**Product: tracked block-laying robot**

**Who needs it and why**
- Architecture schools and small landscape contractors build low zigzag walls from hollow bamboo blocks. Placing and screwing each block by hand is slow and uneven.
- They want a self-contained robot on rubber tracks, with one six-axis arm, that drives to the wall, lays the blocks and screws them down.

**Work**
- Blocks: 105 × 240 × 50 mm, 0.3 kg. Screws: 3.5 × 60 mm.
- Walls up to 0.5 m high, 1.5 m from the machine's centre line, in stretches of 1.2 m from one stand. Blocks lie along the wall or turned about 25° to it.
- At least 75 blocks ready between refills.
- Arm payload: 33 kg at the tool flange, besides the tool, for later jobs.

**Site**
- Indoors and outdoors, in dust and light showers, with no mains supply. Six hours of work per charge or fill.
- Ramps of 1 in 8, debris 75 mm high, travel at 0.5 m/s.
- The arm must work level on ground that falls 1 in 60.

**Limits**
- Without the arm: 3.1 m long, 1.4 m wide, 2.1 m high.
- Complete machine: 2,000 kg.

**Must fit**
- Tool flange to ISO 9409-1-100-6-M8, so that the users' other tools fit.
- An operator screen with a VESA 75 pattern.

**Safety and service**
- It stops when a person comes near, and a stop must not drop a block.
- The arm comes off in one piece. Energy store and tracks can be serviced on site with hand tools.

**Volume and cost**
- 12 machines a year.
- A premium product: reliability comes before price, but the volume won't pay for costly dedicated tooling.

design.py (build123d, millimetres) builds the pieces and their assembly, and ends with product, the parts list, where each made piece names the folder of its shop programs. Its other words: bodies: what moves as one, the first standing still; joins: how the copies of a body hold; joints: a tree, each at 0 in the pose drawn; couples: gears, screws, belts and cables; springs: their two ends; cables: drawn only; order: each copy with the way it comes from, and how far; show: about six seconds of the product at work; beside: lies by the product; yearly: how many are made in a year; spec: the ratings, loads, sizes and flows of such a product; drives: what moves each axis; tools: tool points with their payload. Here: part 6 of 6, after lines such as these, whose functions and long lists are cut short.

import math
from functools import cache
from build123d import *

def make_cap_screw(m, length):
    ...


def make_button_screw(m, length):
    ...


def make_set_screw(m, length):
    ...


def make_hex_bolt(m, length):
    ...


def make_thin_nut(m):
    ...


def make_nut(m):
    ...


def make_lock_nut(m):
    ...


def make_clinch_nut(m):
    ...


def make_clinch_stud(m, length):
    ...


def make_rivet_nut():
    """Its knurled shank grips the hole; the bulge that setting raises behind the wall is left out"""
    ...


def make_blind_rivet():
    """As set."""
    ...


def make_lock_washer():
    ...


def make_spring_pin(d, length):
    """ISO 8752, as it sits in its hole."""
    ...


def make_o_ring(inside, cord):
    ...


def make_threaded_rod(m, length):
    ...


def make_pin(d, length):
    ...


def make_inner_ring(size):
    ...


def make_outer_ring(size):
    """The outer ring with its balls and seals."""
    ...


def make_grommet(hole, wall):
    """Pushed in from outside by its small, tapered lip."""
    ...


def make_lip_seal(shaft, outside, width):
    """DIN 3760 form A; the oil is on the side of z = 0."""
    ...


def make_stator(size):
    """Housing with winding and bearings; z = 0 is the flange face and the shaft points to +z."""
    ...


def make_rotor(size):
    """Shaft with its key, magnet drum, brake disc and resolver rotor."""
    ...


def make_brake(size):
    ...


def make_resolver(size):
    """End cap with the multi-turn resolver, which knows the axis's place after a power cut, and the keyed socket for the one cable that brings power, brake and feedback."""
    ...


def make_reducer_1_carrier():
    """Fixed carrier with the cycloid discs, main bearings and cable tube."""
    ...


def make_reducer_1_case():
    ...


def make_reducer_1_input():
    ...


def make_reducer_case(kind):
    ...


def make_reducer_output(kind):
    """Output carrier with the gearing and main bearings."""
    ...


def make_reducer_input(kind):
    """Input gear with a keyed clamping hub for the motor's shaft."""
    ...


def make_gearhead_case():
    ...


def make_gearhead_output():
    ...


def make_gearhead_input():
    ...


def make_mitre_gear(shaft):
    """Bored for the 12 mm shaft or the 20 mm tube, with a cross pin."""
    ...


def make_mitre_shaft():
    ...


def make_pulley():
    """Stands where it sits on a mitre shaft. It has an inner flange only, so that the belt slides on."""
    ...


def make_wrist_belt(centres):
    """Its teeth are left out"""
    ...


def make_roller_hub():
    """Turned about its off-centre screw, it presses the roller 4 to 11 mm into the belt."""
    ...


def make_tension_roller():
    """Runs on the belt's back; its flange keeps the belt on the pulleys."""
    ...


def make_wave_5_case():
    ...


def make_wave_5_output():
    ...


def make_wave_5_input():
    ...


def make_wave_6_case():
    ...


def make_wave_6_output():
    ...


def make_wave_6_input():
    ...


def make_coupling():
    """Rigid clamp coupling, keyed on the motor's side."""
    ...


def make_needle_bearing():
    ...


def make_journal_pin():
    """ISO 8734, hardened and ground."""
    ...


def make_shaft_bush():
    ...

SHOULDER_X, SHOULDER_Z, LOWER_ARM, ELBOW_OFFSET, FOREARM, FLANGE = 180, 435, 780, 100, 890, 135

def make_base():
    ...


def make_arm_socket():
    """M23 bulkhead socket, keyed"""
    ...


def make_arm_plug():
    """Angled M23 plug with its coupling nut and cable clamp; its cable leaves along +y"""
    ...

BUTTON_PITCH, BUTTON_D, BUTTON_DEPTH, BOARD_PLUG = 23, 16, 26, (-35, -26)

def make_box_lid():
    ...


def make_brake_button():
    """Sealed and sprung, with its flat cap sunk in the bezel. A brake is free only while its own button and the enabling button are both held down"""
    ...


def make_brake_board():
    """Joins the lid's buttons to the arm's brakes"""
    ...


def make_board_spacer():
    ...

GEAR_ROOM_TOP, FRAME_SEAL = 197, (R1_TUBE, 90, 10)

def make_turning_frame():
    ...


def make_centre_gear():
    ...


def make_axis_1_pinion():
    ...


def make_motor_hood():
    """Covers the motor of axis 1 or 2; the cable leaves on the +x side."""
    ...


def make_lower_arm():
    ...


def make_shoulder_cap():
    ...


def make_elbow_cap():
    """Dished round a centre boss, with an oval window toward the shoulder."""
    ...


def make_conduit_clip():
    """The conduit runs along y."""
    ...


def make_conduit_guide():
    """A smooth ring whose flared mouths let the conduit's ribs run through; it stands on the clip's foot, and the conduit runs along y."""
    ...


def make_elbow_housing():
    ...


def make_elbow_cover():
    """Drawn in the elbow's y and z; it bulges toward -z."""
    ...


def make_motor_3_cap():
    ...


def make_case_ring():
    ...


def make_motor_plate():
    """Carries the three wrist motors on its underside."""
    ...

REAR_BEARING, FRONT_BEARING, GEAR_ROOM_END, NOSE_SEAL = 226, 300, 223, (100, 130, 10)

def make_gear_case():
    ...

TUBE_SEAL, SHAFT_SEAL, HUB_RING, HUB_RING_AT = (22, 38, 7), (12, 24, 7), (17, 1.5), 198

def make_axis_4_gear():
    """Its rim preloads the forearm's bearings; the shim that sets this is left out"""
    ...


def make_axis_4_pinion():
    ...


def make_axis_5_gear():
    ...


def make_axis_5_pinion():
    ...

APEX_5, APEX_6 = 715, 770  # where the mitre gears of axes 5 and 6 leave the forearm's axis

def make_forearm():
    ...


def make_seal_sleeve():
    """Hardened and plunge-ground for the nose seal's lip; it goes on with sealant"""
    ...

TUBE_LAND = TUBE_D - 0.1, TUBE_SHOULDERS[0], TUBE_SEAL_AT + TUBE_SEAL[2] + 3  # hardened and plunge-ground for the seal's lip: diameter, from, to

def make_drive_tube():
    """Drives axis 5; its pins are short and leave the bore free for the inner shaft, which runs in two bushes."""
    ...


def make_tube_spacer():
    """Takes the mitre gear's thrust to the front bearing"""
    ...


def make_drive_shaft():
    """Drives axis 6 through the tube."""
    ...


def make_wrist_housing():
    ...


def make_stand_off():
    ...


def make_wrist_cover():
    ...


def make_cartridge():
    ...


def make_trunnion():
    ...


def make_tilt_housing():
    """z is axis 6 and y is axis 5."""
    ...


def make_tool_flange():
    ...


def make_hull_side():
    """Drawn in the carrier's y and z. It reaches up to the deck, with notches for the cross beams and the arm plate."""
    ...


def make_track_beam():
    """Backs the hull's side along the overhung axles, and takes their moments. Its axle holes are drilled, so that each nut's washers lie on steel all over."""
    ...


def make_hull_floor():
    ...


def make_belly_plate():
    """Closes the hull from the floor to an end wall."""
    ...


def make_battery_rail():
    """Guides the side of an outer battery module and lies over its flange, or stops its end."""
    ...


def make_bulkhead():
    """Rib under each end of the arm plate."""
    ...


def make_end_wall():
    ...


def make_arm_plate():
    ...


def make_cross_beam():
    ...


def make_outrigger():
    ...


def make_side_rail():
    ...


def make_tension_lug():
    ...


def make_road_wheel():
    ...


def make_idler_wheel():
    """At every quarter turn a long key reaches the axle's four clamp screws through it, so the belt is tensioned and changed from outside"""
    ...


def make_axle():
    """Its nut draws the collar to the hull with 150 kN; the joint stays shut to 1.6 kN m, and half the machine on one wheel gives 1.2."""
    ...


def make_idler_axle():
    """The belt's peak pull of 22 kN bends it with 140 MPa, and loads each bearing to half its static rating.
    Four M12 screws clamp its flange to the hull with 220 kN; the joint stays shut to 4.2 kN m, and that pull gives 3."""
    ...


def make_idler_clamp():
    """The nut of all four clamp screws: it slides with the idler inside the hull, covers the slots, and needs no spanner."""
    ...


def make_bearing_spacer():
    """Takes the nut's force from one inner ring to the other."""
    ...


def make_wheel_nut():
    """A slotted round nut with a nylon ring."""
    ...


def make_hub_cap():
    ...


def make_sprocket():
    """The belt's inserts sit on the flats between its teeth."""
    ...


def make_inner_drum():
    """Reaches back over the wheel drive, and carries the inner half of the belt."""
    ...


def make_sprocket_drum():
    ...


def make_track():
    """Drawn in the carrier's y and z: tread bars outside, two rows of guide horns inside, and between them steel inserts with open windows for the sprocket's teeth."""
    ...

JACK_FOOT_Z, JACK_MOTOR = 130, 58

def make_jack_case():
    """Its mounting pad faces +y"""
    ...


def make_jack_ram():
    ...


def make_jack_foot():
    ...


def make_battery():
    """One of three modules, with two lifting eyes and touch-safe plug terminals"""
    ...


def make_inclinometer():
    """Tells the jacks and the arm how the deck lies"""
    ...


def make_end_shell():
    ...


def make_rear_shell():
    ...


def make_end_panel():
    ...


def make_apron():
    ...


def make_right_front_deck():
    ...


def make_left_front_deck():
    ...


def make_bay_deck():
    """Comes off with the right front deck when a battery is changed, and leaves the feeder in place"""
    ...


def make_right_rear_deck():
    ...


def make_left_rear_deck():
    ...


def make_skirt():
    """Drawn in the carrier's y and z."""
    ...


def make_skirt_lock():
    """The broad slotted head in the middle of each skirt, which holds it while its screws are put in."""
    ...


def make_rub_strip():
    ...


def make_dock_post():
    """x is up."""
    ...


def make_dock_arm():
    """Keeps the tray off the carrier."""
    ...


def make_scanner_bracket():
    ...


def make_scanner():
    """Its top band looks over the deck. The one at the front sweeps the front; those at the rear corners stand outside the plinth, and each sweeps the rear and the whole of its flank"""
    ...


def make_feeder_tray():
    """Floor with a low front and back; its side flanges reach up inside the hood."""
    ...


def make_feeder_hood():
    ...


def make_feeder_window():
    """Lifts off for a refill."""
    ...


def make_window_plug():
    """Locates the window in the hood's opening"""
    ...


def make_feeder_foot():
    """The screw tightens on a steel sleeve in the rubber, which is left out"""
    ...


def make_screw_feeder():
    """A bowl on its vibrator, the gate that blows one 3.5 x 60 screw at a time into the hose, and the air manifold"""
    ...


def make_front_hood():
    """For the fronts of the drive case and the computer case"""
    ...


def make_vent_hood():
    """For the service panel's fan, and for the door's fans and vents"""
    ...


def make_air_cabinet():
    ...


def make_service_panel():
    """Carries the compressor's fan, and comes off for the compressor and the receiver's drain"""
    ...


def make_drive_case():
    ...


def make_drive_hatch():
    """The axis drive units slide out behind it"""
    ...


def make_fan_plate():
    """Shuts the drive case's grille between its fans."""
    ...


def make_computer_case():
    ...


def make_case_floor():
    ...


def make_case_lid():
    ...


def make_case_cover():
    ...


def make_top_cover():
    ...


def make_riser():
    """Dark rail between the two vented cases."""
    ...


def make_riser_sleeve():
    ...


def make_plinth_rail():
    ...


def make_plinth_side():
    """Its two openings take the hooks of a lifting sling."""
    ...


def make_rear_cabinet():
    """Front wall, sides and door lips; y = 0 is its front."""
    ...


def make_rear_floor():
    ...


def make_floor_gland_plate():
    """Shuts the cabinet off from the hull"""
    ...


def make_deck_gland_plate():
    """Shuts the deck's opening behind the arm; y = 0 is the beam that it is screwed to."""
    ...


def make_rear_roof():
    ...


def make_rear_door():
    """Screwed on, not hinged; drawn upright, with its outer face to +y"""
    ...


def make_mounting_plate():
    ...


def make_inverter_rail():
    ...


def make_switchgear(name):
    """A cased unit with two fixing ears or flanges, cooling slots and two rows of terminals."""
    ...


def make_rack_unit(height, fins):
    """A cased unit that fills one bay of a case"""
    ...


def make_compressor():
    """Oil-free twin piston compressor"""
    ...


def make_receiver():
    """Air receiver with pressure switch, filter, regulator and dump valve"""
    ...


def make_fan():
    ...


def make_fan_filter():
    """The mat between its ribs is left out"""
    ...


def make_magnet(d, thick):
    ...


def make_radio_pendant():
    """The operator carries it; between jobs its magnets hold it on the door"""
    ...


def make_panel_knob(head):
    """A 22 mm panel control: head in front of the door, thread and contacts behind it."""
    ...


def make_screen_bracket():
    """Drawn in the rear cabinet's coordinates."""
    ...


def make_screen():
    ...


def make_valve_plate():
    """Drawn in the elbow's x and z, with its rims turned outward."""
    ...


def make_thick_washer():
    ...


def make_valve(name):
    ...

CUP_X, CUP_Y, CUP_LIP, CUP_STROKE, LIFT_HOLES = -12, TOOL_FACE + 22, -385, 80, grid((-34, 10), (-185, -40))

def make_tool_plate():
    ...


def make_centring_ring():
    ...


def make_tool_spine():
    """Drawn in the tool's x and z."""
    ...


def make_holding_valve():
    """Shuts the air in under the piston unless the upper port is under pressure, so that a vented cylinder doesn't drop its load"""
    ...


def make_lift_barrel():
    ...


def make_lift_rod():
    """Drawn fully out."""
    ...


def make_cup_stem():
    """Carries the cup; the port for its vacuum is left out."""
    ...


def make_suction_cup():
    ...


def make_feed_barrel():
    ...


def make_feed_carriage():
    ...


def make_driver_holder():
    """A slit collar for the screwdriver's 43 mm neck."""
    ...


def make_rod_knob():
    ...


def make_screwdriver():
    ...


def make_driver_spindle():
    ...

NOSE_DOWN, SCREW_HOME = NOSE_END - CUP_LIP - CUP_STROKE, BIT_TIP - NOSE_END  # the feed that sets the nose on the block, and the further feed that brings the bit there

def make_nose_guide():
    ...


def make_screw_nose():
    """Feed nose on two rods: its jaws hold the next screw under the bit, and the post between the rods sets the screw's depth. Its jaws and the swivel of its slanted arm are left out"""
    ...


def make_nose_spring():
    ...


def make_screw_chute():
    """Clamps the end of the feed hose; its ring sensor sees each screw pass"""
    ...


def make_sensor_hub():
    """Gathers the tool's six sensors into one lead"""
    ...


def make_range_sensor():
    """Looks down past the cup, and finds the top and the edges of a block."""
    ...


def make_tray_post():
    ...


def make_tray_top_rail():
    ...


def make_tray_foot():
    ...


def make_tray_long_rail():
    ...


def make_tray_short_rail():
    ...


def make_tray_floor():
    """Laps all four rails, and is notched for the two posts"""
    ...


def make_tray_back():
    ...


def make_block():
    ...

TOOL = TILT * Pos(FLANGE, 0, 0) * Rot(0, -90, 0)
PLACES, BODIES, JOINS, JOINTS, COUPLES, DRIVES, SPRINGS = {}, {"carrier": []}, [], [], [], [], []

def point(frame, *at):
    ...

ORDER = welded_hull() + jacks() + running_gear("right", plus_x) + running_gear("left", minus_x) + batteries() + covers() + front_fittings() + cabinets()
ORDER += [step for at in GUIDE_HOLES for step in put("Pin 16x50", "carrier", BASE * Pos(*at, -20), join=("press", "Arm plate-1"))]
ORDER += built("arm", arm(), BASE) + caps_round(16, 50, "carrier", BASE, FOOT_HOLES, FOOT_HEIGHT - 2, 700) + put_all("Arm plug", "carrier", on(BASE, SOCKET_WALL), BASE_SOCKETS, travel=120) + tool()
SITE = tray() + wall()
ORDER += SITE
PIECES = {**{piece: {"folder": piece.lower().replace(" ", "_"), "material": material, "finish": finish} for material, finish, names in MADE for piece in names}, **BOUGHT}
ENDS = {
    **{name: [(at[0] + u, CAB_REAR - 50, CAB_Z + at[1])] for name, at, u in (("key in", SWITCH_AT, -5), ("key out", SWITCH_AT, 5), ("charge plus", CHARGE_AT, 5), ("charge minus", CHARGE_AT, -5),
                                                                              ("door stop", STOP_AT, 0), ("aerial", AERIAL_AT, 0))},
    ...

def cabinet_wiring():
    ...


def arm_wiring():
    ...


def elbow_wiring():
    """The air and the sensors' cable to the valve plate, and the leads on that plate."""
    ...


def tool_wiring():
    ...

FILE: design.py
# Supply rails and what they feed
# 51.2 V, 360 A (670 A for 3 s): three fused battery modules in parallel (450 A, 750 A for 10 s), in 120 mm2 through the 400 A main fuse and the 500 A contactor to the inverter (312 A, 624 A for 3 s),
#   and through branch fuses to the control supply (20 A) and, by a safety contactor, to the jack drive (4 x 6 A). The key switch (2 A fuse) closes the contactor.
#   The charging socket (30 A) lies ahead of the contactor, behind a fuse of its own; the charger stays on the wall.
# 400 V, 21.6 A (43 A for 3 s): from the inverter in 6 mm2 through the 25 A breaker and two contactors in series to the two three-axis drive units (14 kW of motors) and the two track drives (4 kW).
#   The tracks are locked while the arm works. The arm's computer plans each move so that all axes together take no more than 30 kVA.
# 230 V, 4 A: through the breaker and the receiver's pressure switch to the compressor.
# 24 V, 40 A (32 A, and the screwdriver's peak of 8 A more): from the control supply through the control fuses to three groups of fans (2 A each), each computer (6 A), the safety controller (16 A, 2.5 mm2)
#   and the screwdriver's relay (20 A, 2.5 mm2). The site computer feeds the screen, and the arm's computer the inclinometer.
# Each servo motor has one hybrid cable from its drive: three phases and earth (2.5 mm2 on the large motors, 1.5 on the others), a 24 V brake pair and the multi-turn resolver's pairs.
#   Axes 1 to 4 are mastered at their marks, axes 5 and 6 by a level on the flange and its dowel.
# The safety controller reads three stop buttons, the pendant's stop and enabling switch, and three scanners, each in two channels. It drops both 400 V contactors and the jacks' contactor,
#   takes the torque off the axis, track and jack drives, closes the brakes, opens the screwdriver's relay and the cylinders' exhaust valve, and stays so until it is reset.
#   It switches the feeder and the valves, and reads the tool's sensors. It feeds the brake board (4 A) only while the contactors are open.
#   The front scanner watches the front; each rear scanner watches the rear and the whole of its flank. The front scanner looks over the tray and its blocks; until it is tested with the tool in its view, that side is
#   barred off on site, the arm may go no further than the tray's far edge, and the tray is filled with the drives off.
#   The controller watches the place of each arm axis and keeps the arm off the deck and the cabinets. The joints' ranges are the bare arm's: while the tool's conduit is on, it holds
#   axis 4 to +-45 degrees, axis 5 to -60 to +70 from the straight wrist, and axis 6 to -95 to +30. While axis 6 is below 0, axis 5 stops at -30, so that the screwdriver and its rod clear the forearm.
# A field bus runs from the arm's computer through both axis drive units and both track drives to the jack drive.
# Air, 6 bar: compressor, receiver, dump valve, feeder, regulator, valve terminal; from there two tubes to each cylinder and the ejector's vacuum to the cup.
#   Throttles in the valves' exhausts set the cylinders' speeds, and after a stop the pressure comes back slowly.
#   A stop vents only the cylinders' valves, and the holding valve at each cylinder's lower port keeps its load up. The ejector lies ahead of the exhaust valve and runs without current;
#   if the air fails, its non-return valve keeps the block on the cup. The receiver's dump valve opens only when the key is turned off.
# Hoses, sleeves and cable ties are listed as cables. Lugs, the plugs at drives and motors, and the clamps and edge trim of the cable ways are left out
CABLES = cabinet_wiring() + arm_wiring() + elbow_wiring() + tool_wiring()


def pose(*angles):
    return {f"axis {k + 1}": angle for k, angle in enumerate(angles)}


OVER_TRAY, OVER_WALL = pose(-72.3, -44.2, 27.3, 0, 16.9, 5.4), pose(10.25, -6.3, 15.7, 0, -9.4, -92.1)

if __name__ == "__main__":
    assembly = Compound(children=[
        PLACES["Hull floor"][0] * make_hull_floor(),  # Hull floor-1
        *[place * make_hull_side() for place in PLACES["Hull side"]],  # Hull side
        *[place * make_track_beam() for place in PLACES["Track beam"]],  # Track beam
        *[place * make_bulkhead() for place in PLACES["Bulkhead"]],  # Bulkhead
        *[place * make_end_wall() for place in PLACES["End wall"]],  # End wall
        *[place * make_belly_plate() for place in PLACES["Belly plate"]],  # Belly plate
        *[place * make_battery_rail() for place in PLACES["Battery rail"]],  # Battery rail
        *[place * make_tension_lug() for place in PLACES["Tension lug"]],  # Tension lug
        PLACES["Arm plate"][0] * make_arm_plate(),  # Arm plate-1
        *[place * make_cross_beam() for place in PLACES["Cross beam"]],  # Cross beam
        *[place * make_outrigger() for place in PLACES["Outrigger"]],  # Outrigger
        *[place * make_side_rail() for place in PLACES["Side rail"]],  # Side rail
        PLACES["End shell"][0] * make_end_shell(),  # End shell-1
        PLACES["Rear shell"][0] * make_rear_shell(),  # Rear shell-1
        *[place * make_jack_foot() for place in PLACES["Jack foot"]],  # Jack foot
        *[place * make_inner_drum() for place in PLACES["Inner drum"]],  # Inner drum
        *[place * make_sprocket() for place in PLACES["Sprocket"]],  # Sprocket
        *[place * make_sprocket_drum() for place in PLACES["Sprocket drum"]],  # Sprocket drum
        *[place * make_axle() for place in PLACES["Axle"]],  # Axle
        *[place * make_road_wheel() for place in PLACES["Road wheel"]],  # Road wheel
        *[place * make_bearing_spacer() for place in PLACES["Bearing spacer"]],  # Bearing spacer
        *[place * make_hub_cap() for place in PLACES["Hub cap"]],  # Hub cap
        *[place * make_idler_axle() for place in PLACES["Idler axle"]],  # Idler axle
        *[place * make_idler_clamp() for place in PLACES["Idler clamp"]],  # Idler clamp
        *[place * make_idler_wheel() for place in PLACES["Idler wheel"]],  # Idler wheel
        *[place * make_end_panel() for place in PLACES["End panel"]],  # End panel
        *[place * make_apron() for place in PLACES["Apron"]],  # Apron
        *[place * make_skirt() for place in PLACES["Skirt"]],  # Skirt
        *[place * make_rub_strip() for place in PLACES["Rub strip"]],  # Rub strip
        PLACES["Right front deck"][0] * make_right_front_deck(),  # Right front deck-1
        PLACES["Left front deck"][0] * make_left_front_deck(),  # Left front deck-1
        PLACES["Bay deck"][0] * make_bay_deck(),  # Bay deck-1
        PLACES["Right rear deck"][0] * make_right_rear_deck(),  # Right rear deck-1
        PLACES["Left rear deck"][0] * make_left_rear_deck(),  # Left rear deck-1
        *[place * make_dock_post() for place in PLACES["Dock post"]],  # Dock post
        *[place * make_dock_arm() for place in PLACES["Dock arm"]],  # Dock arm
        *[place * make_scanner_bracket() for place in PLACES["Scanner bracket"]],  # Scanner bracket
        PLACES["Feeder tray"][0] * make_feeder_tray(),  # Feeder tray-1
        PLACES["Feeder window"][0] * make_feeder_window(),  # Feeder window-1
        PLACES["Window plug"][0] * make_window_plug(),  # Window plug-1
        PLACES["Feeder hood"][0] * make_feeder_hood(),  # Feeder hood-1
        *[place * make_plinth_rail() for place in PLACES["Plinth rail"]],  # Plinth rail
        *[place * make_plinth_side() for place in PLACES["Plinth side"]],  # Plinth side
        PLACES["Air cabinet"][0] * make_air_cabinet(),  # Air cabinet-1
        *[place * make_case_floor() for place in PLACES["Case floor"]],  # Case floor
        PLACES["Service panel"][0] * make_service_panel(),  # Service panel-1
        *[place * make_case_lid() for place in PLACES["Case lid"]],  # Case lid
        PLACES["Drive case"][0] * make_drive_case(),  # Drive case-1
        PLACES["Drive hatch"][0] * make_drive_hatch(),  # Drive hatch-1
        PLACES["Fan plate"][0] * make_fan_plate(),  # Fan plate-1
        *[place * make_front_hood() for place in PLACES["Front hood"]],  # Front hood
        *[place * make_vent_hood() for place in PLACES["Vent hood"]],  # Vent hood
        PLACES["Case cover"][0] * make_case_cover(),  # Case cover-1
        *[place * make_riser() for place in PLACES["Riser"]],  # Riser
        PLACES["Computer case"][0] * make_computer_case(),  # Computer case-1
        PLACES["Rear cabinet"][0] * make_rear_cabinet(),  # Rear cabinet-1
        PLACES["Mounting plate"][0] * make_mounting_plate(),  # Mounting plate-1
        *[place * make_inverter_rail() for place in PLACES["Inverter rail"]],  # Inverter rail
        PLACES["Rear floor"][0] * make_rear_floor(),  # Rear floor-1
        PLACES["Rear roof"][0] * make_rear_roof(),  # Rear roof-1
        PLACES["Top cover"][0] * make_top_cover(),  # Top cover-1
        PLACES["Screen bracket"][0] * make_screen_bracket(),  # Screen bracket-1
        PLACES["Rear door"][0] * make_rear_door(),  # Rear door-1
        PLACES["Turning frame"][0] * make_turning_frame(),  # Turning frame-1
        PLACES["Centre gear"][0] * make_centre_gear(),  # Centre gear-1
        PLACES["Base"][0] * make_base(),  # Base-1
        PLACES["Axis 1 pinion"][0] * make_axis_1_pinion(),  # Axis 1 pinion-1
        *[place * make_motor_hood() for place in PLACES["Motor hood"]],  # Motor hood
        PLACES["Box lid"][0] * make_box_lid(),  # Box lid-1
        PLACES["Brake board"][0] * make_brake_board(),  # Brake board-1
        PLACES["Lower arm"][0] * make_lower_arm(),  # Lower arm-1
        PLACES["Elbow housing"][0] * make_elbow_housing(),  # Elbow housing-1
        PLACES["Motor 3 cap"][0] * make_motor_3_cap(),  # Motor 3 cap-1
        PLACES["Gear case"][0] * make_gear_case(),  # Gear case-1
        PLACES["Forearm"][0] * make_forearm(),  # Forearm-1
        PLACES["Seal sleeve"][0] * make_seal_sleeve(),  # Seal sleeve-1
        PLACES["Axis 4 gear"][0] * make_axis_4_gear(),  # Axis 4 gear-1
        PLACES["Drive tube"][0] * make_drive_tube(),  # Drive tube-1
        PLACES["Axis 5 gear"][0] * make_axis_5_gear(),  # Axis 5 gear-1
        PLACES["Tube spacer"][0] * make_tube_spacer(),  # Tube spacer-1
        PLACES["Motor plate"][0] * make_motor_plate(),  # Motor plate-1
        PLACES["Axis 4 pinion"][0] * make_axis_4_pinion(),  # Axis 4 pinion-1
        PLACES["Axis 5 pinion"][0] * make_axis_5_pinion(),  # Axis 5 pinion-1
        PLACES["Drive shaft"][0] * make_drive_shaft(),  # Drive shaft-1
        PLACES["Wrist housing"][0] * make_wrist_housing(),  # Wrist housing-1
        *[place * make_cartridge() for place in PLACES["Cartridge"]],  # Cartridge
        PLACES["Tilt housing"][0] * make_tilt_housing(),  # Tilt housing-1
        PLACES["Trunnion"][0] * make_trunnion(),  # Trunnion-1
        PLACES["Tool flange"][0] * make_tool_flange(),  # Tool flange-1
        *[place * make_wrist_cover() for place in PLACES["Wrist cover"]],  # Wrist cover
        PLACES["Elbow cover"][0] * make_elbow_cover(),  # Elbow cover-1
        PLACES["Valve plate"][0] * make_valve_plate(),  # Valve plate-1
        PLACES["Shoulder cap"][0] * make_shoulder_cap(),  # Shoulder cap-1
        PLACES["Elbow cap"][0] * make_elbow_cap(),  # Elbow cap-1
        PLACES["Centring ring"][0] * make_centring_ring(),  # Centring ring-1
        PLACES["Tool plate"][0] * make_tool_plate(),  # Tool plate-1
        PLACES["Tool spine"][0] * make_tool_spine(),  # Tool spine-1
        *[place * make_nose_spring() for place in PLACES["Nose spring"]],  # Nose spring
        PLACES["Driver holder"][0] * make_driver_holder(),  # Driver holder-1
        *[place * make_tray_post() for place in PLACES["Tray post"]],  # Tray post
        PLACES["Tray top rail"][0] * make_tray_top_rail(),  # Tray top rail-1
        *[place * make_tray_foot() for place in PLACES["Tray foot"]],  # Tray foot
        *[place * make_tray_long_rail() for place in PLACES["Tray long rail"]],  # Tray long rail
        *[place * make_tray_short_rail() for place in PLACES["Tray short rail"]],  # Tray short rail
        PLACES["Tray floor"][0] * make_tray_floor(),  # Tray floor-1
        PLACES["Tray back"][0] * make_tray_back(),  # Tray back-1
        *[place * make_blind_rivet() for place in PLACES["Blind rivet"]],  # Blind rivet
        *[place * make_rivet_nut() for place in PLACES["Rivet nut"]],  # Rivet nut
        *[place * make_grommet(32, 10) for place in PLACES["Grommet 32x10"]],  # Grommet 32x10
        PLACES["Inclinometer"][0] * make_inclinometer(),  # Inclinometer-1
        *[place * make_jack_case() for place in PLACES["Jack case"]],  # Jack case
        *[place * make_jack_ram() for place in PLACES["Jack ram"]],  # Jack ram
        *[place * make_reducer_case("track") for place in PLACES["Wheel drive case"]],  # Wheel drive case
        *[place * make_reducer_output("track") for place in PLACES["Wheel drive output"]],  # Wheel drive output
        *[place * make_reducer_input("track") for place in PLACES["Wheel drive input"]],  # Wheel drive input
        *[place * make_stator("middle") for place in PLACES["Middle motor stator"]],  # Middle motor stator
        *[place * make_rotor("middle") for place in PLACES["Middle motor rotor"]],  # Middle motor rotor
        *[place * make_brake("middle") for place in PLACES["Middle motor brake"]],  # Middle motor brake
        *[place * make_resolver("middle") for place in PLACES["Middle motor resolver"]],  # Middle motor resolver
        *[place * make_lock_washer() for place in PLACES["Lock washer"]],  # Lock washer
        *[place * make_inner_ring("6210") for place in PLACES["Inner ring 6210"]],  # Inner ring 6210
        *[place * make_outer_ring("6210") for place in PLACES["Outer ring 6210"]],  # Outer ring 6210
        *[place * make_wheel_nut() for place in PLACES["Wheel nut"]],  # Wheel nut
        *[place * make_track() for place in PLACES["Track"]],  # Track
        *[place * make_battery() for place in PLACES["Battery module"]],  # Battery module
        *[place * make_panel_knob(40) for place in PLACES["Stop button"]],  # Stop button
        *[place * make_thin_nut(22) for place in PLACES["Ring nut"]],  # Ring nut
        *[place * make_skirt_lock() for place in PLACES["Skirt lock"]],  # Skirt lock
        PLACES["Deck gland plate"][0] * make_deck_gland_plate(),  # Deck gland plate-1
        *[place * make_grommet(16, 3) for place in PLACES["Grommet 16x3"]],  # Grommet 16x3
        *[place * make_scanner() for place in PLACES["Laser scanner"]],  # Laser scanner
        PLACES["Grommet 32x2"][0] * make_grommet(32, 2),  # Grommet 32x2-1
        *[place * make_feeder_foot() for place in PLACES["Feeder foot"]],  # Feeder foot
        PLACES["Screw feeder"][0] * make_screw_feeder(),  # Screw feeder-1
        *[place * make_fan_filter() for place in PLACES["Fan filter"]],  # Fan filter
        *[place * make_fan() for place in PLACES["Fan"]],  # Fan
        PLACES["Compressor"][0] * make_compressor(),  # Compressor-1
        PLACES["Air receiver"][0] * make_receiver(),  # Air receiver-1
        *[place * make_rack_unit(100, 30) for place in PLACES["Axis drive unit"]],  # Axis drive unit
        *[place * make_riser_sleeve() for place in PLACES["Riser sleeve"]],  # Riser sleeve
        PLACES["Arm computer"][0] * make_rack_unit(170, 6),  # Arm computer-1
        PLACES["Site computer"][0] * make_rack_unit(110, 20),  # Site computer-1
        PLACES["Floor gland plate"][0] * make_floor_gland_plate(),  # Floor gland plate-1
        PLACES["Inverter"][0] * make_switchgear("Inverter"),  # Inverter-1
        *[place * make_switchgear("Track drive") for place in PLACES["Track drive"]],  # Track drive
        PLACES["Jack drive"][0] * make_switchgear("Jack drive"),  # Jack drive-1
        PLACES["Jack contactor"][0] * make_switchgear("Jack contactor"),  # Jack contactor-1
        *[place * make_switchgear("Contactor") for place in PLACES["Contactor"]],  # Contactor
        PLACES["Circuit breaker"][0] * make_switchgear("Circuit breaker"),  # Circuit breaker-1
        PLACES["Control supply"][0] * make_switchgear("Control supply"),  # Control supply-1
        PLACES["Main fuse"][0] * make_switchgear("Main fuse"),  # Main fuse-1
        PLACES["Battery contactor"][0] * make_switchgear("Battery contactor"),  # Battery contactor-1
        PLACES["Safety controller"][0] * make_switchgear("Safety controller"),  # Safety controller-1
        PLACES["Control fuses"][0] * make_switchgear("Control fuses"),  # Control fuses-1
        PLACES["Earth bar"][0] * make_switchgear("Earth bar"),  # Earth bar-1
        PLACES["Driver relay"][0] * make_switchgear("Driver relay"),  # Driver relay-1
        PLACES["Radio receiver"][0] * make_switchgear("Radio receiver"),  # Radio receiver-1
        PLACES["Branch fuses"][0] * make_switchgear("Branch fuses"),  # Branch fuses-1
        PLACES["Grommet 16x2"][0] * make_grommet(16, 2),  # Grommet 16x2-1
        PLACES["Operator screen"][0] * make_screen(),  # Operator screen-1
        PLACES["Main switch"][0] * make_panel_knob(26),  # Main switch-1
        PLACES["Charging socket"][0] * make_panel_knob(32),  # Charging socket-1
        PLACES["Aerial"][0] * make_panel_knob(24),  # Aerial-1
        PLACES["Radio pendant"][0] * make_radio_pendant(),  # Radio pendant-1
        PLACES["Frame seal"][0] * make_lip_seal(*FRAME_SEAL),  # Frame seal-1
        PLACES["Reducer 1 carrier"][0] * make_reducer_1_carrier(),  # Reducer 1 carrier-1
        PLACES["Reducer 1 case"][0] * make_reducer_1_case(),  # Reducer 1 case-1
        PLACES["Reducer 1 input"][0] * make_reducer_1_input(),  # Reducer 1 input-1
        *[place * make_stator("large") for place in PLACES["Large motor stator"]],  # Large motor stator
        *[place * make_rotor("large") for place in PLACES["Large motor rotor"]],  # Large motor rotor
        *[place * make_brake("large") for place in PLACES["Large motor brake"]],  # Large motor brake
        *[place * make_resolver("large") for place in PLACES["Large motor resolver"]],  # Large motor resolver
        *[place * make_arm_socket() for place in PLACES["Arm socket"]],  # Arm socket
        *[place * make_brake_button() for place in PLACES["Brake button"]],  # Brake button
        PLACES["Enabling button"][0] * make_brake_button(),  # Enabling button-1
        *[place * make_thin_nut(BUTTON_D) for place in PLACES["Button nut"]],  # Button nut
        *[place * make_board_spacer() for place in PLACES["Board spacer"]],  # Board spacer
        PLACES["Reducer 2 case"][0] * make_reducer_case("axis 2"),  # Reducer 2 case-1
        PLACES["Reducer 2 output"][0] * make_reducer_output("axis 2"),  # Reducer 2 output-1
        PLACES["Reducer 2 input"][0] * make_reducer_input("axis 2"),  # Reducer 2 input-1
        PLACES["Reducer 3 case"][0] * make_reducer_case("axis 3"),  # Reducer 3 case-1
        PLACES["Reducer 3 output"][0] * make_reducer_output("axis 3"),  # Reducer 3 output-1
        PLACES["Reducer 3 input"][0] * make_reducer_input("axis 3"),  # Reducer 3 input-1
        PLACES["Needle bearing"][0] * make_needle_bearing(),  # Needle bearing-1
        *[place * make_inner_ring("7016") for place in PLACES["Inner ring 7016"]],  # Inner ring 7016
        *[place * make_outer_ring("7016") for place in PLACES["Outer ring 7016"]],  # Outer ring 7016
        PLACES["Nose seal"][0] * make_lip_seal(*NOSE_SEAL),  # Nose seal-1
        PLACES["Tube seal"][0] * make_lip_seal(TUBE_LAND[0], *TUBE_SEAL[1:]),  # Tube seal-1
        PLACES["Shaft seal"][0] * make_lip_seal(*SHAFT_SEAL),  # Shaft seal-1
        *[place * make_inner_ring("6004") for place in PLACES["Inner ring 6004"]],  # Inner ring 6004
        *[place * make_outer_ring("6004") for place in PLACES["Outer ring 6004"]],  # Outer ring 6004
        *[place * make_shaft_bush() for place in PLACES["Shaft bush"]],  # Shaft bush
        *[place * make_spring_pin(4, 8) for place in PLACES["Spring pin 4x8"]],  # Spring pin 4x8
        PLACES["Tube mitre gear"][0] * make_mitre_gear(20),  # Tube mitre gear-1
        PLACES["Gearhead case"][0] * make_gearhead_case(),  # Gearhead case-1
        PLACES["Gearhead output"][0] * make_gearhead_output(),  # Gearhead output-1
        PLACES["Gearhead input"][0] * make_gearhead_input(),  # Gearhead input-1
        PLACES["Journal pin"][0] * make_journal_pin(),  # Journal pin-1
        *[place * make_stator("small") for place in PLACES["Small motor stator"]],  # Small motor stator
        *[place * make_rotor("small") for place in PLACES["Small motor rotor"]],  # Small motor rotor
        *[place * make_brake("small") for place in PLACES["Small motor brake"]],  # Small motor brake
        *[place * make_resolver("small") for place in PLACES["Small motor resolver"]],  # Small motor resolver
        PLACES["Shaft coupling"][0] * make_coupling(),  # Shaft coupling-1
        PLACES["Gear case ring"][0] * make_case_ring(),  # Gear case ring-1
        *[place * make_mitre_gear(12) for place in PLACES["Mitre gear"]],  # Mitre gear
        *[place * make_spring_pin(4, 24) for place in PLACES["Spring pin 4x24"]],  # Spring pin 4x24
        *[place * make_inner_ring("6001") for place in PLACES["Inner ring 6001"]],  # Inner ring 6001
        *[place * make_outer_ring("6001") for place in PLACES["Outer ring 6001"]],  # Outer ring 6001
        *[place * make_mitre_shaft() for place in PLACES["Mitre shaft"]],  # Mitre shaft
        *[place * make_pulley() for place in PLACES["Pulley"]],  # Pulley
        *[place * make_spring_pin(4, 20) for place in PLACES["Spring pin 4x20"]],  # Spring pin 4x20
        PLACES["Reducer 5 case"][0] * make_wave_5_case(),  # Reducer 5 case-1
        PLACES["Reducer 5 output"][0] * make_wave_5_output(),  # Reducer 5 output-1
        PLACES["Reducer 5 input"][0] * make_wave_5_input(),  # Reducer 5 input-1
        PLACES["Inner ring 61817"][0] * make_inner_ring("61817"),  # Inner ring 61817-1
        PLACES["Outer ring 61817"][0] * make_outer_ring("61817"),  # Outer ring 61817-1
        PLACES["Reducer 6 case"][0] * make_wave_6_case(),  # Reducer 6 case-1
        PLACES["Reducer 6 output"][0] * make_wave_6_output(),  # Reducer 6 output-1
        PLACES["Reducer 6 input"][0] * make_wave_6_input(),  # Reducer 6 input-1
        PLACES["Axis 5 belt"][0] * make_wrist_belt(FOREARM - APEX_5),  # Axis 5 belt-1
        *[place * make_roller_hub() for place in PLACES["Roller hub"]],  # Roller hub
        *[place * make_tension_roller() for place in PLACES["Tension roller"]],  # Tension roller
        PLACES["Axis 6 belt"][0] * make_wrist_belt(FOREARM - APEX_6),  # Axis 6 belt-1
        PLACES["Stand-off"][0] * make_stand_off(),  # Stand-off-1
        PLACES["Conduit guide"][0] * make_conduit_guide(),  # Conduit guide-1
        *[place * make_conduit_clip() for place in PLACES["Conduit clip"]],  # Conduit clip
        *[place * make_thick_washer() for place in PLACES["Thick washer"]],  # Thick washer
        PLACES["Valve terminal"][0] * make_valve("Valve terminal"),  # Valve terminal-1
        PLACES["Air regulator"][0] * make_valve("Air regulator"),  # Air regulator-1
        PLACES["Sensor box"][0] * make_valve("Sensor box"),  # Sensor box-1
        *[place * make_arm_plug() for place in PLACES["Arm plug"]],  # Arm plug
        PLACES["Screw chute"][0] * make_screw_chute(),  # Screw chute-1
        PLACES["Sensor hub"][0] * make_sensor_hub(),  # Sensor hub-1

        PLACES["Range sensor"][0] * make_range_sensor(),  # Range sensor-1
        PLACES["Lift cylinder barrel"][0] * make_lift_barrel(),  # Lift cylinder barrel-1
        PLACES["Lift cylinder rod"][0] * make_lift_rod(),  # Lift cylinder rod-1
        *[place * make_holding_valve() for place in PLACES["Holding valve"]],  # Holding valve
        PLACES["Cup stem"][0] * make_cup_stem(),  # Cup stem-1
        PLACES["Suction cup"][0] * make_suction_cup(),  # Suction cup-1
        PLACES["Feed cylinder barrel"][0] * make_feed_barrel(),  # Feed cylinder barrel-1
        PLACES["Feed cylinder carriage"][0] * make_feed_carriage(),  # Feed cylinder carriage-1
        PLACES["Nose guide"][0] * make_nose_guide(),  # Nose guide-1
        PLACES["Screw nose"][0] * make_screw_nose(),  # Screw nose-1
        PLACES["Screwdriver body"][0] * make_screwdriver(),  # Screwdriver body-1
        PLACES["Screwdriver spindle"][0] * make_driver_spindle(),  # Screwdriver spindle-1
        PLACES["Rod knob"][0] * make_rod_knob(),  # Rod knob-1
        *[place * make_block() for place in PLACES["Block"]],  # Block
        *[place * make_button_screw(4, 10) for place in PLACES["Button screw M4x10"]],  # Button screw M4x10
        *[place * make_button_screw(4, 16) for place in PLACES["Button screw M4x16"]],  # Button screw M4x16
        *[place * make_button_screw(4, 6) for place in PLACES["Button screw M4x6"]],  # Button screw M4x6
        *[place * make_button_screw(4, 8) for place in PLACES["Button screw M4x8"]],  # Button screw M4x8
        *[place * make_button_screw(5, 12) for place in PLACES["Button screw M5x12"]],  # Button screw M5x12
        *[place * make_button_screw(5, 20) for place in PLACES["Button screw M5x20"]],  # Button screw M5x20
        *[place * make_button_screw(5, 8) for place in PLACES["Button screw M5x8"]],  # Button screw M5x8
        *[place * make_button_screw(6, 10) for place in PLACES["Button screw M6x10"]],  # Button screw M6x10
        *[place * make_button_screw(6, 12) for place in PLACES["Button screw M6x12"]],  # Button screw M6x12
        *[place * make_button_screw(6, 16) for place in PLACES["Button screw M6x16"]],  # Button screw M6x16
        *[place * make_button_screw(6, 25) for place in PLACES["Button screw M6x25"]],  # Button screw M6x25
        PLACES["Button screw M6x8"][0] * make_button_screw(6, 8),  # Button screw M6x8-1
        *[place * make_cap_screw(10, 25) for place in PLACES["Cap screw M10x25"]],  # Cap screw M10x25
        *[place * make_cap_screw(10, 35) for place in PLACES["Cap screw M10x35"]],  # Cap screw M10x35
        *[place * make_cap_screw(10, 80) for place in PLACES["Cap screw M10x80"]],  # Cap screw M10x80
        *[place * make_cap_screw(12, 40) for place in PLACES["Cap screw M12x40"]],  # Cap screw M12x40
        *[place * make_cap_screw(12, 45) for place in PLACES["Cap screw M12x45"]],  # Cap screw M12x45
        *[place * make_cap_screw(12, 65) for place in PLACES["Cap screw M12x65"]],  # Cap screw M12x65
        *[place * make_cap_screw(16, 50) for place in PLACES["Cap screw M16x50"]],  # Cap screw M16x50
        *[place * make_cap_screw(3, 8) for place in PLACES["Cap screw M3x8"]],  # Cap screw M3x8
        *[place * make_cap_screw(4, 14) for place in PLACES["Cap screw M4x14"]],  # Cap screw M4x14
        *[place * make_cap_screw(4, 16) for place in PLACES["Cap screw M4x16"]],  # Cap screw M4x16
        *[place * make_cap_screw(4, 25) for place in PLACES["Cap screw M4x25"]],  # Cap screw M4x25
        *[place * make_cap_screw(4, 30) for place in PLACES["Cap screw M4x30"]],  # Cap screw M4x30
        *[place * make_cap_screw(5, 16) for place in PLACES["Cap screw M5x16"]],  # Cap screw M5x16
        *[place * make_cap_screw(5, 20) for place in PLACES["Cap screw M5x20"]],  # Cap screw M5x20
        PLACES["Cap screw M5x25"][0] * make_cap_screw(5, 25),  # Cap screw M5x25-1
        *[place * make_cap_screw(5, 45) for place in PLACES["Cap screw M5x45"]],  # Cap screw M5x45
        *[place * make_cap_screw(5, 50) for place in PLACES["Cap screw M5x50"]],  # Cap screw M5x50
        *[place * make_cap_screw(5, 55) for place in PLACES["Cap screw M5x55"]],  # Cap screw M5x55
        *[place * make_cap_screw(6, 12) for place in PLACES["Cap screw M6x12"]],  # Cap screw M6x12
        *[place * make_cap_screw(6, 20) for place in PLACES["Cap screw M6x20"]],  # Cap screw M6x20
        *[place * make_cap_screw(6, 25) for place in PLACES["Cap screw M6x25"]],  # Cap screw M6x25
        *[place * make_cap_screw(6, 65) for place in PLACES["Cap screw M6x65"]],  # Cap screw M6x65
        *[place * make_cap_screw(8, 25) for place in PLACES["Cap screw M8x25"]],  # Cap screw M8x25
        *[place * make_cap_screw(8, 30) for place in PLACES["Cap screw M8x30"]],  # Cap screw M8x30
        *[place * make_cap_screw(8, 45) for place in PLACES["Cap screw M8x45"]],  # Cap screw M8x45
        *[place * make_clinch_nut(4) for place in PLACES["Clinch nut M4"]],  # Clinch nut M4
        *[place * make_clinch_nut(5) for place in PLACES["Clinch nut M5"]],  # Clinch nut M5
        *[place * make_clinch_nut(6) for place in PLACES["Clinch nut M6"]],  # Clinch nut M6
        *[place * make_clinch_stud(5, 12) for place in PLACES["Clinch stud M5x12"]],  # Clinch stud M5x12
        *[place * make_hex_bolt(12, 90) for place in PLACES["Hex bolt M12x90"]],  # Hex bolt M12x90
        *[place * make_lock_nut(6) for place in PLACES["Lock nut M6"]],  # Lock nut M6
        *[place * make_magnet(20, 5) for place in PLACES["Magnet 20x5"]],  # Magnet 20x5
        *[place * make_nut(24) for place in PLACES["Nut M24"]],  # Nut M24
        *[place * make_nut(5) for place in PLACES["Nut M5"]],  # Nut M5
        *[place * make_o_ring(116, 2) for place in PLACES["O-ring 116x2"]],  # O-ring 116x2
        PLACES["O-ring 17x1.5"][0] * make_o_ring(17, 1.5),  # O-ring 17x1.5-1
        PLACES["O-ring 252x2"][0] * make_o_ring(252, 2),  # O-ring 252x2-1
        PLACES["O-ring 322x2.5"][0] * make_o_ring(322, 2.5),  # O-ring 322x2.5-1
        *[place * make_o_ring(72, 1.5) for place in PLACES["O-ring 72x1.5"]],  # O-ring 72x1.5
        PLACES["O-ring 78x1.5"][0] * make_o_ring(78, 1.5),  # O-ring 78x1.5-1
        *[place * make_pin(16, 50) for place in PLACES["Pin 16x50"]],  # Pin 16x50
        *[place * make_pin(4, 8) for place in PLACES["Pin 4x8"]],  # Pin 4x8
        *[place * make_pin(6, 40) for place in PLACES["Pin 6x40"]],  # Pin 6x40
        PLACES["Pin 8x20"][0] * make_pin(8, 20),  # Pin 8x20-1
        *[place * make_set_screw(10, 10) for place in PLACES["Set screw M10x10"]],  # Set screw M10x10
        *[place * make_set_screw(10, 12) for place in PLACES["Set screw M10x12"]],  # Set screw M10x12
        PLACES["Set screw M6x12"][0] * make_set_screw(6, 12),  # Set screw M6x12-1
        *[place * make_set_screw(6, 8) for place in PLACES["Set screw M6x8"]],  # Set screw M6x8
        *[place * make_thin_nut(12) for place in PLACES["Thin nut M12"]],  # Thin nut M12
        PLACES["Threaded rod M12x280"][0] * make_threaded_rod(12, 280),  # Threaded rod M12x280-1
    ])

product = {
    "name": "Tracked block-laying robot",
    "yearly": 12,
    "pieces": PIECES,
    "bodies": BODIES,
    "joins": JOINS,
    "joints": JOINTS,
    "couples": COUPLES,
    "springs": SPRINGS,
    "drives": DRIVES,
    "tools": [{"on": "Tool flange-1", "at": point(TOOL), "payload_kg": 33}],  # 40 kg with the tool, rated at the flange; the cup itself lifts 5 kg
    "cables": CABLES,
    "order": ORDER,
    "beside": [name for step in SITE for name in step["put"]],
    "show": [
        {"move": {**pose(0, -28, 0, 0, 28, 0), "right track": -90, "left track": -90}, "seconds": 0.6},
        {"move": {**OVER_TRAY, **{f"jack {k}": JACK_FOOT_Z for k in range(1, 5)}}, "seconds": 1},
        {"move": pose(-72.3, -31.75, 30.2, 0, 1.55, 5.4), "seconds": 0.5},  # the cup takes a block from the tray, on its centre line and 45 from its middle
        {"move": OVER_TRAY, "seconds": 0.5},
        {"move": {**pose(-30, -28, 5, 25, 20, -30), "cup lift": CUP_STROKE}, "seconds": 0.5},
        {"move": OVER_WALL, "seconds": 0.6},
        {"move": pose(10.25, 2, 11.3, 0, -13.3, -92.1), "seconds": 0.5},  # and holds it down along the wall: the cup's rim is 12 from its sides, the screw 27 from its end and 37 from any side
        {"move": {"driver feed": NOSE_DOWN}, "seconds": 0.3},
        {"move": {"driver feed": NOSE_DOWN + SCREW_HOME, "nose": SCREW_HOME, "driver spindle": 1440}, "seconds": 0.5},  # the nose stands on the block, and the bit drives the screw
        {"move": {"driver feed": NOSE_DOWN, "nose": 0}, "seconds": 0.2},
        {"move": {**OVER_WALL, "driver feed": 0}, "seconds": 0.4},
        {"move": pose(0, 0, 0, 0, 0, 0), "seconds": 0.6},
        {"move": {"cup lift": 0}, "seconds": 0.3},
    ],
    "spec": {"grams": 1750000,
             "volts": 51.2, "watts": 15000, "run_hours": 6,
             "mates": [["Tool flange-1", "PCD 100"], ["Screen bracket-1", "VESA 75"]]},
}
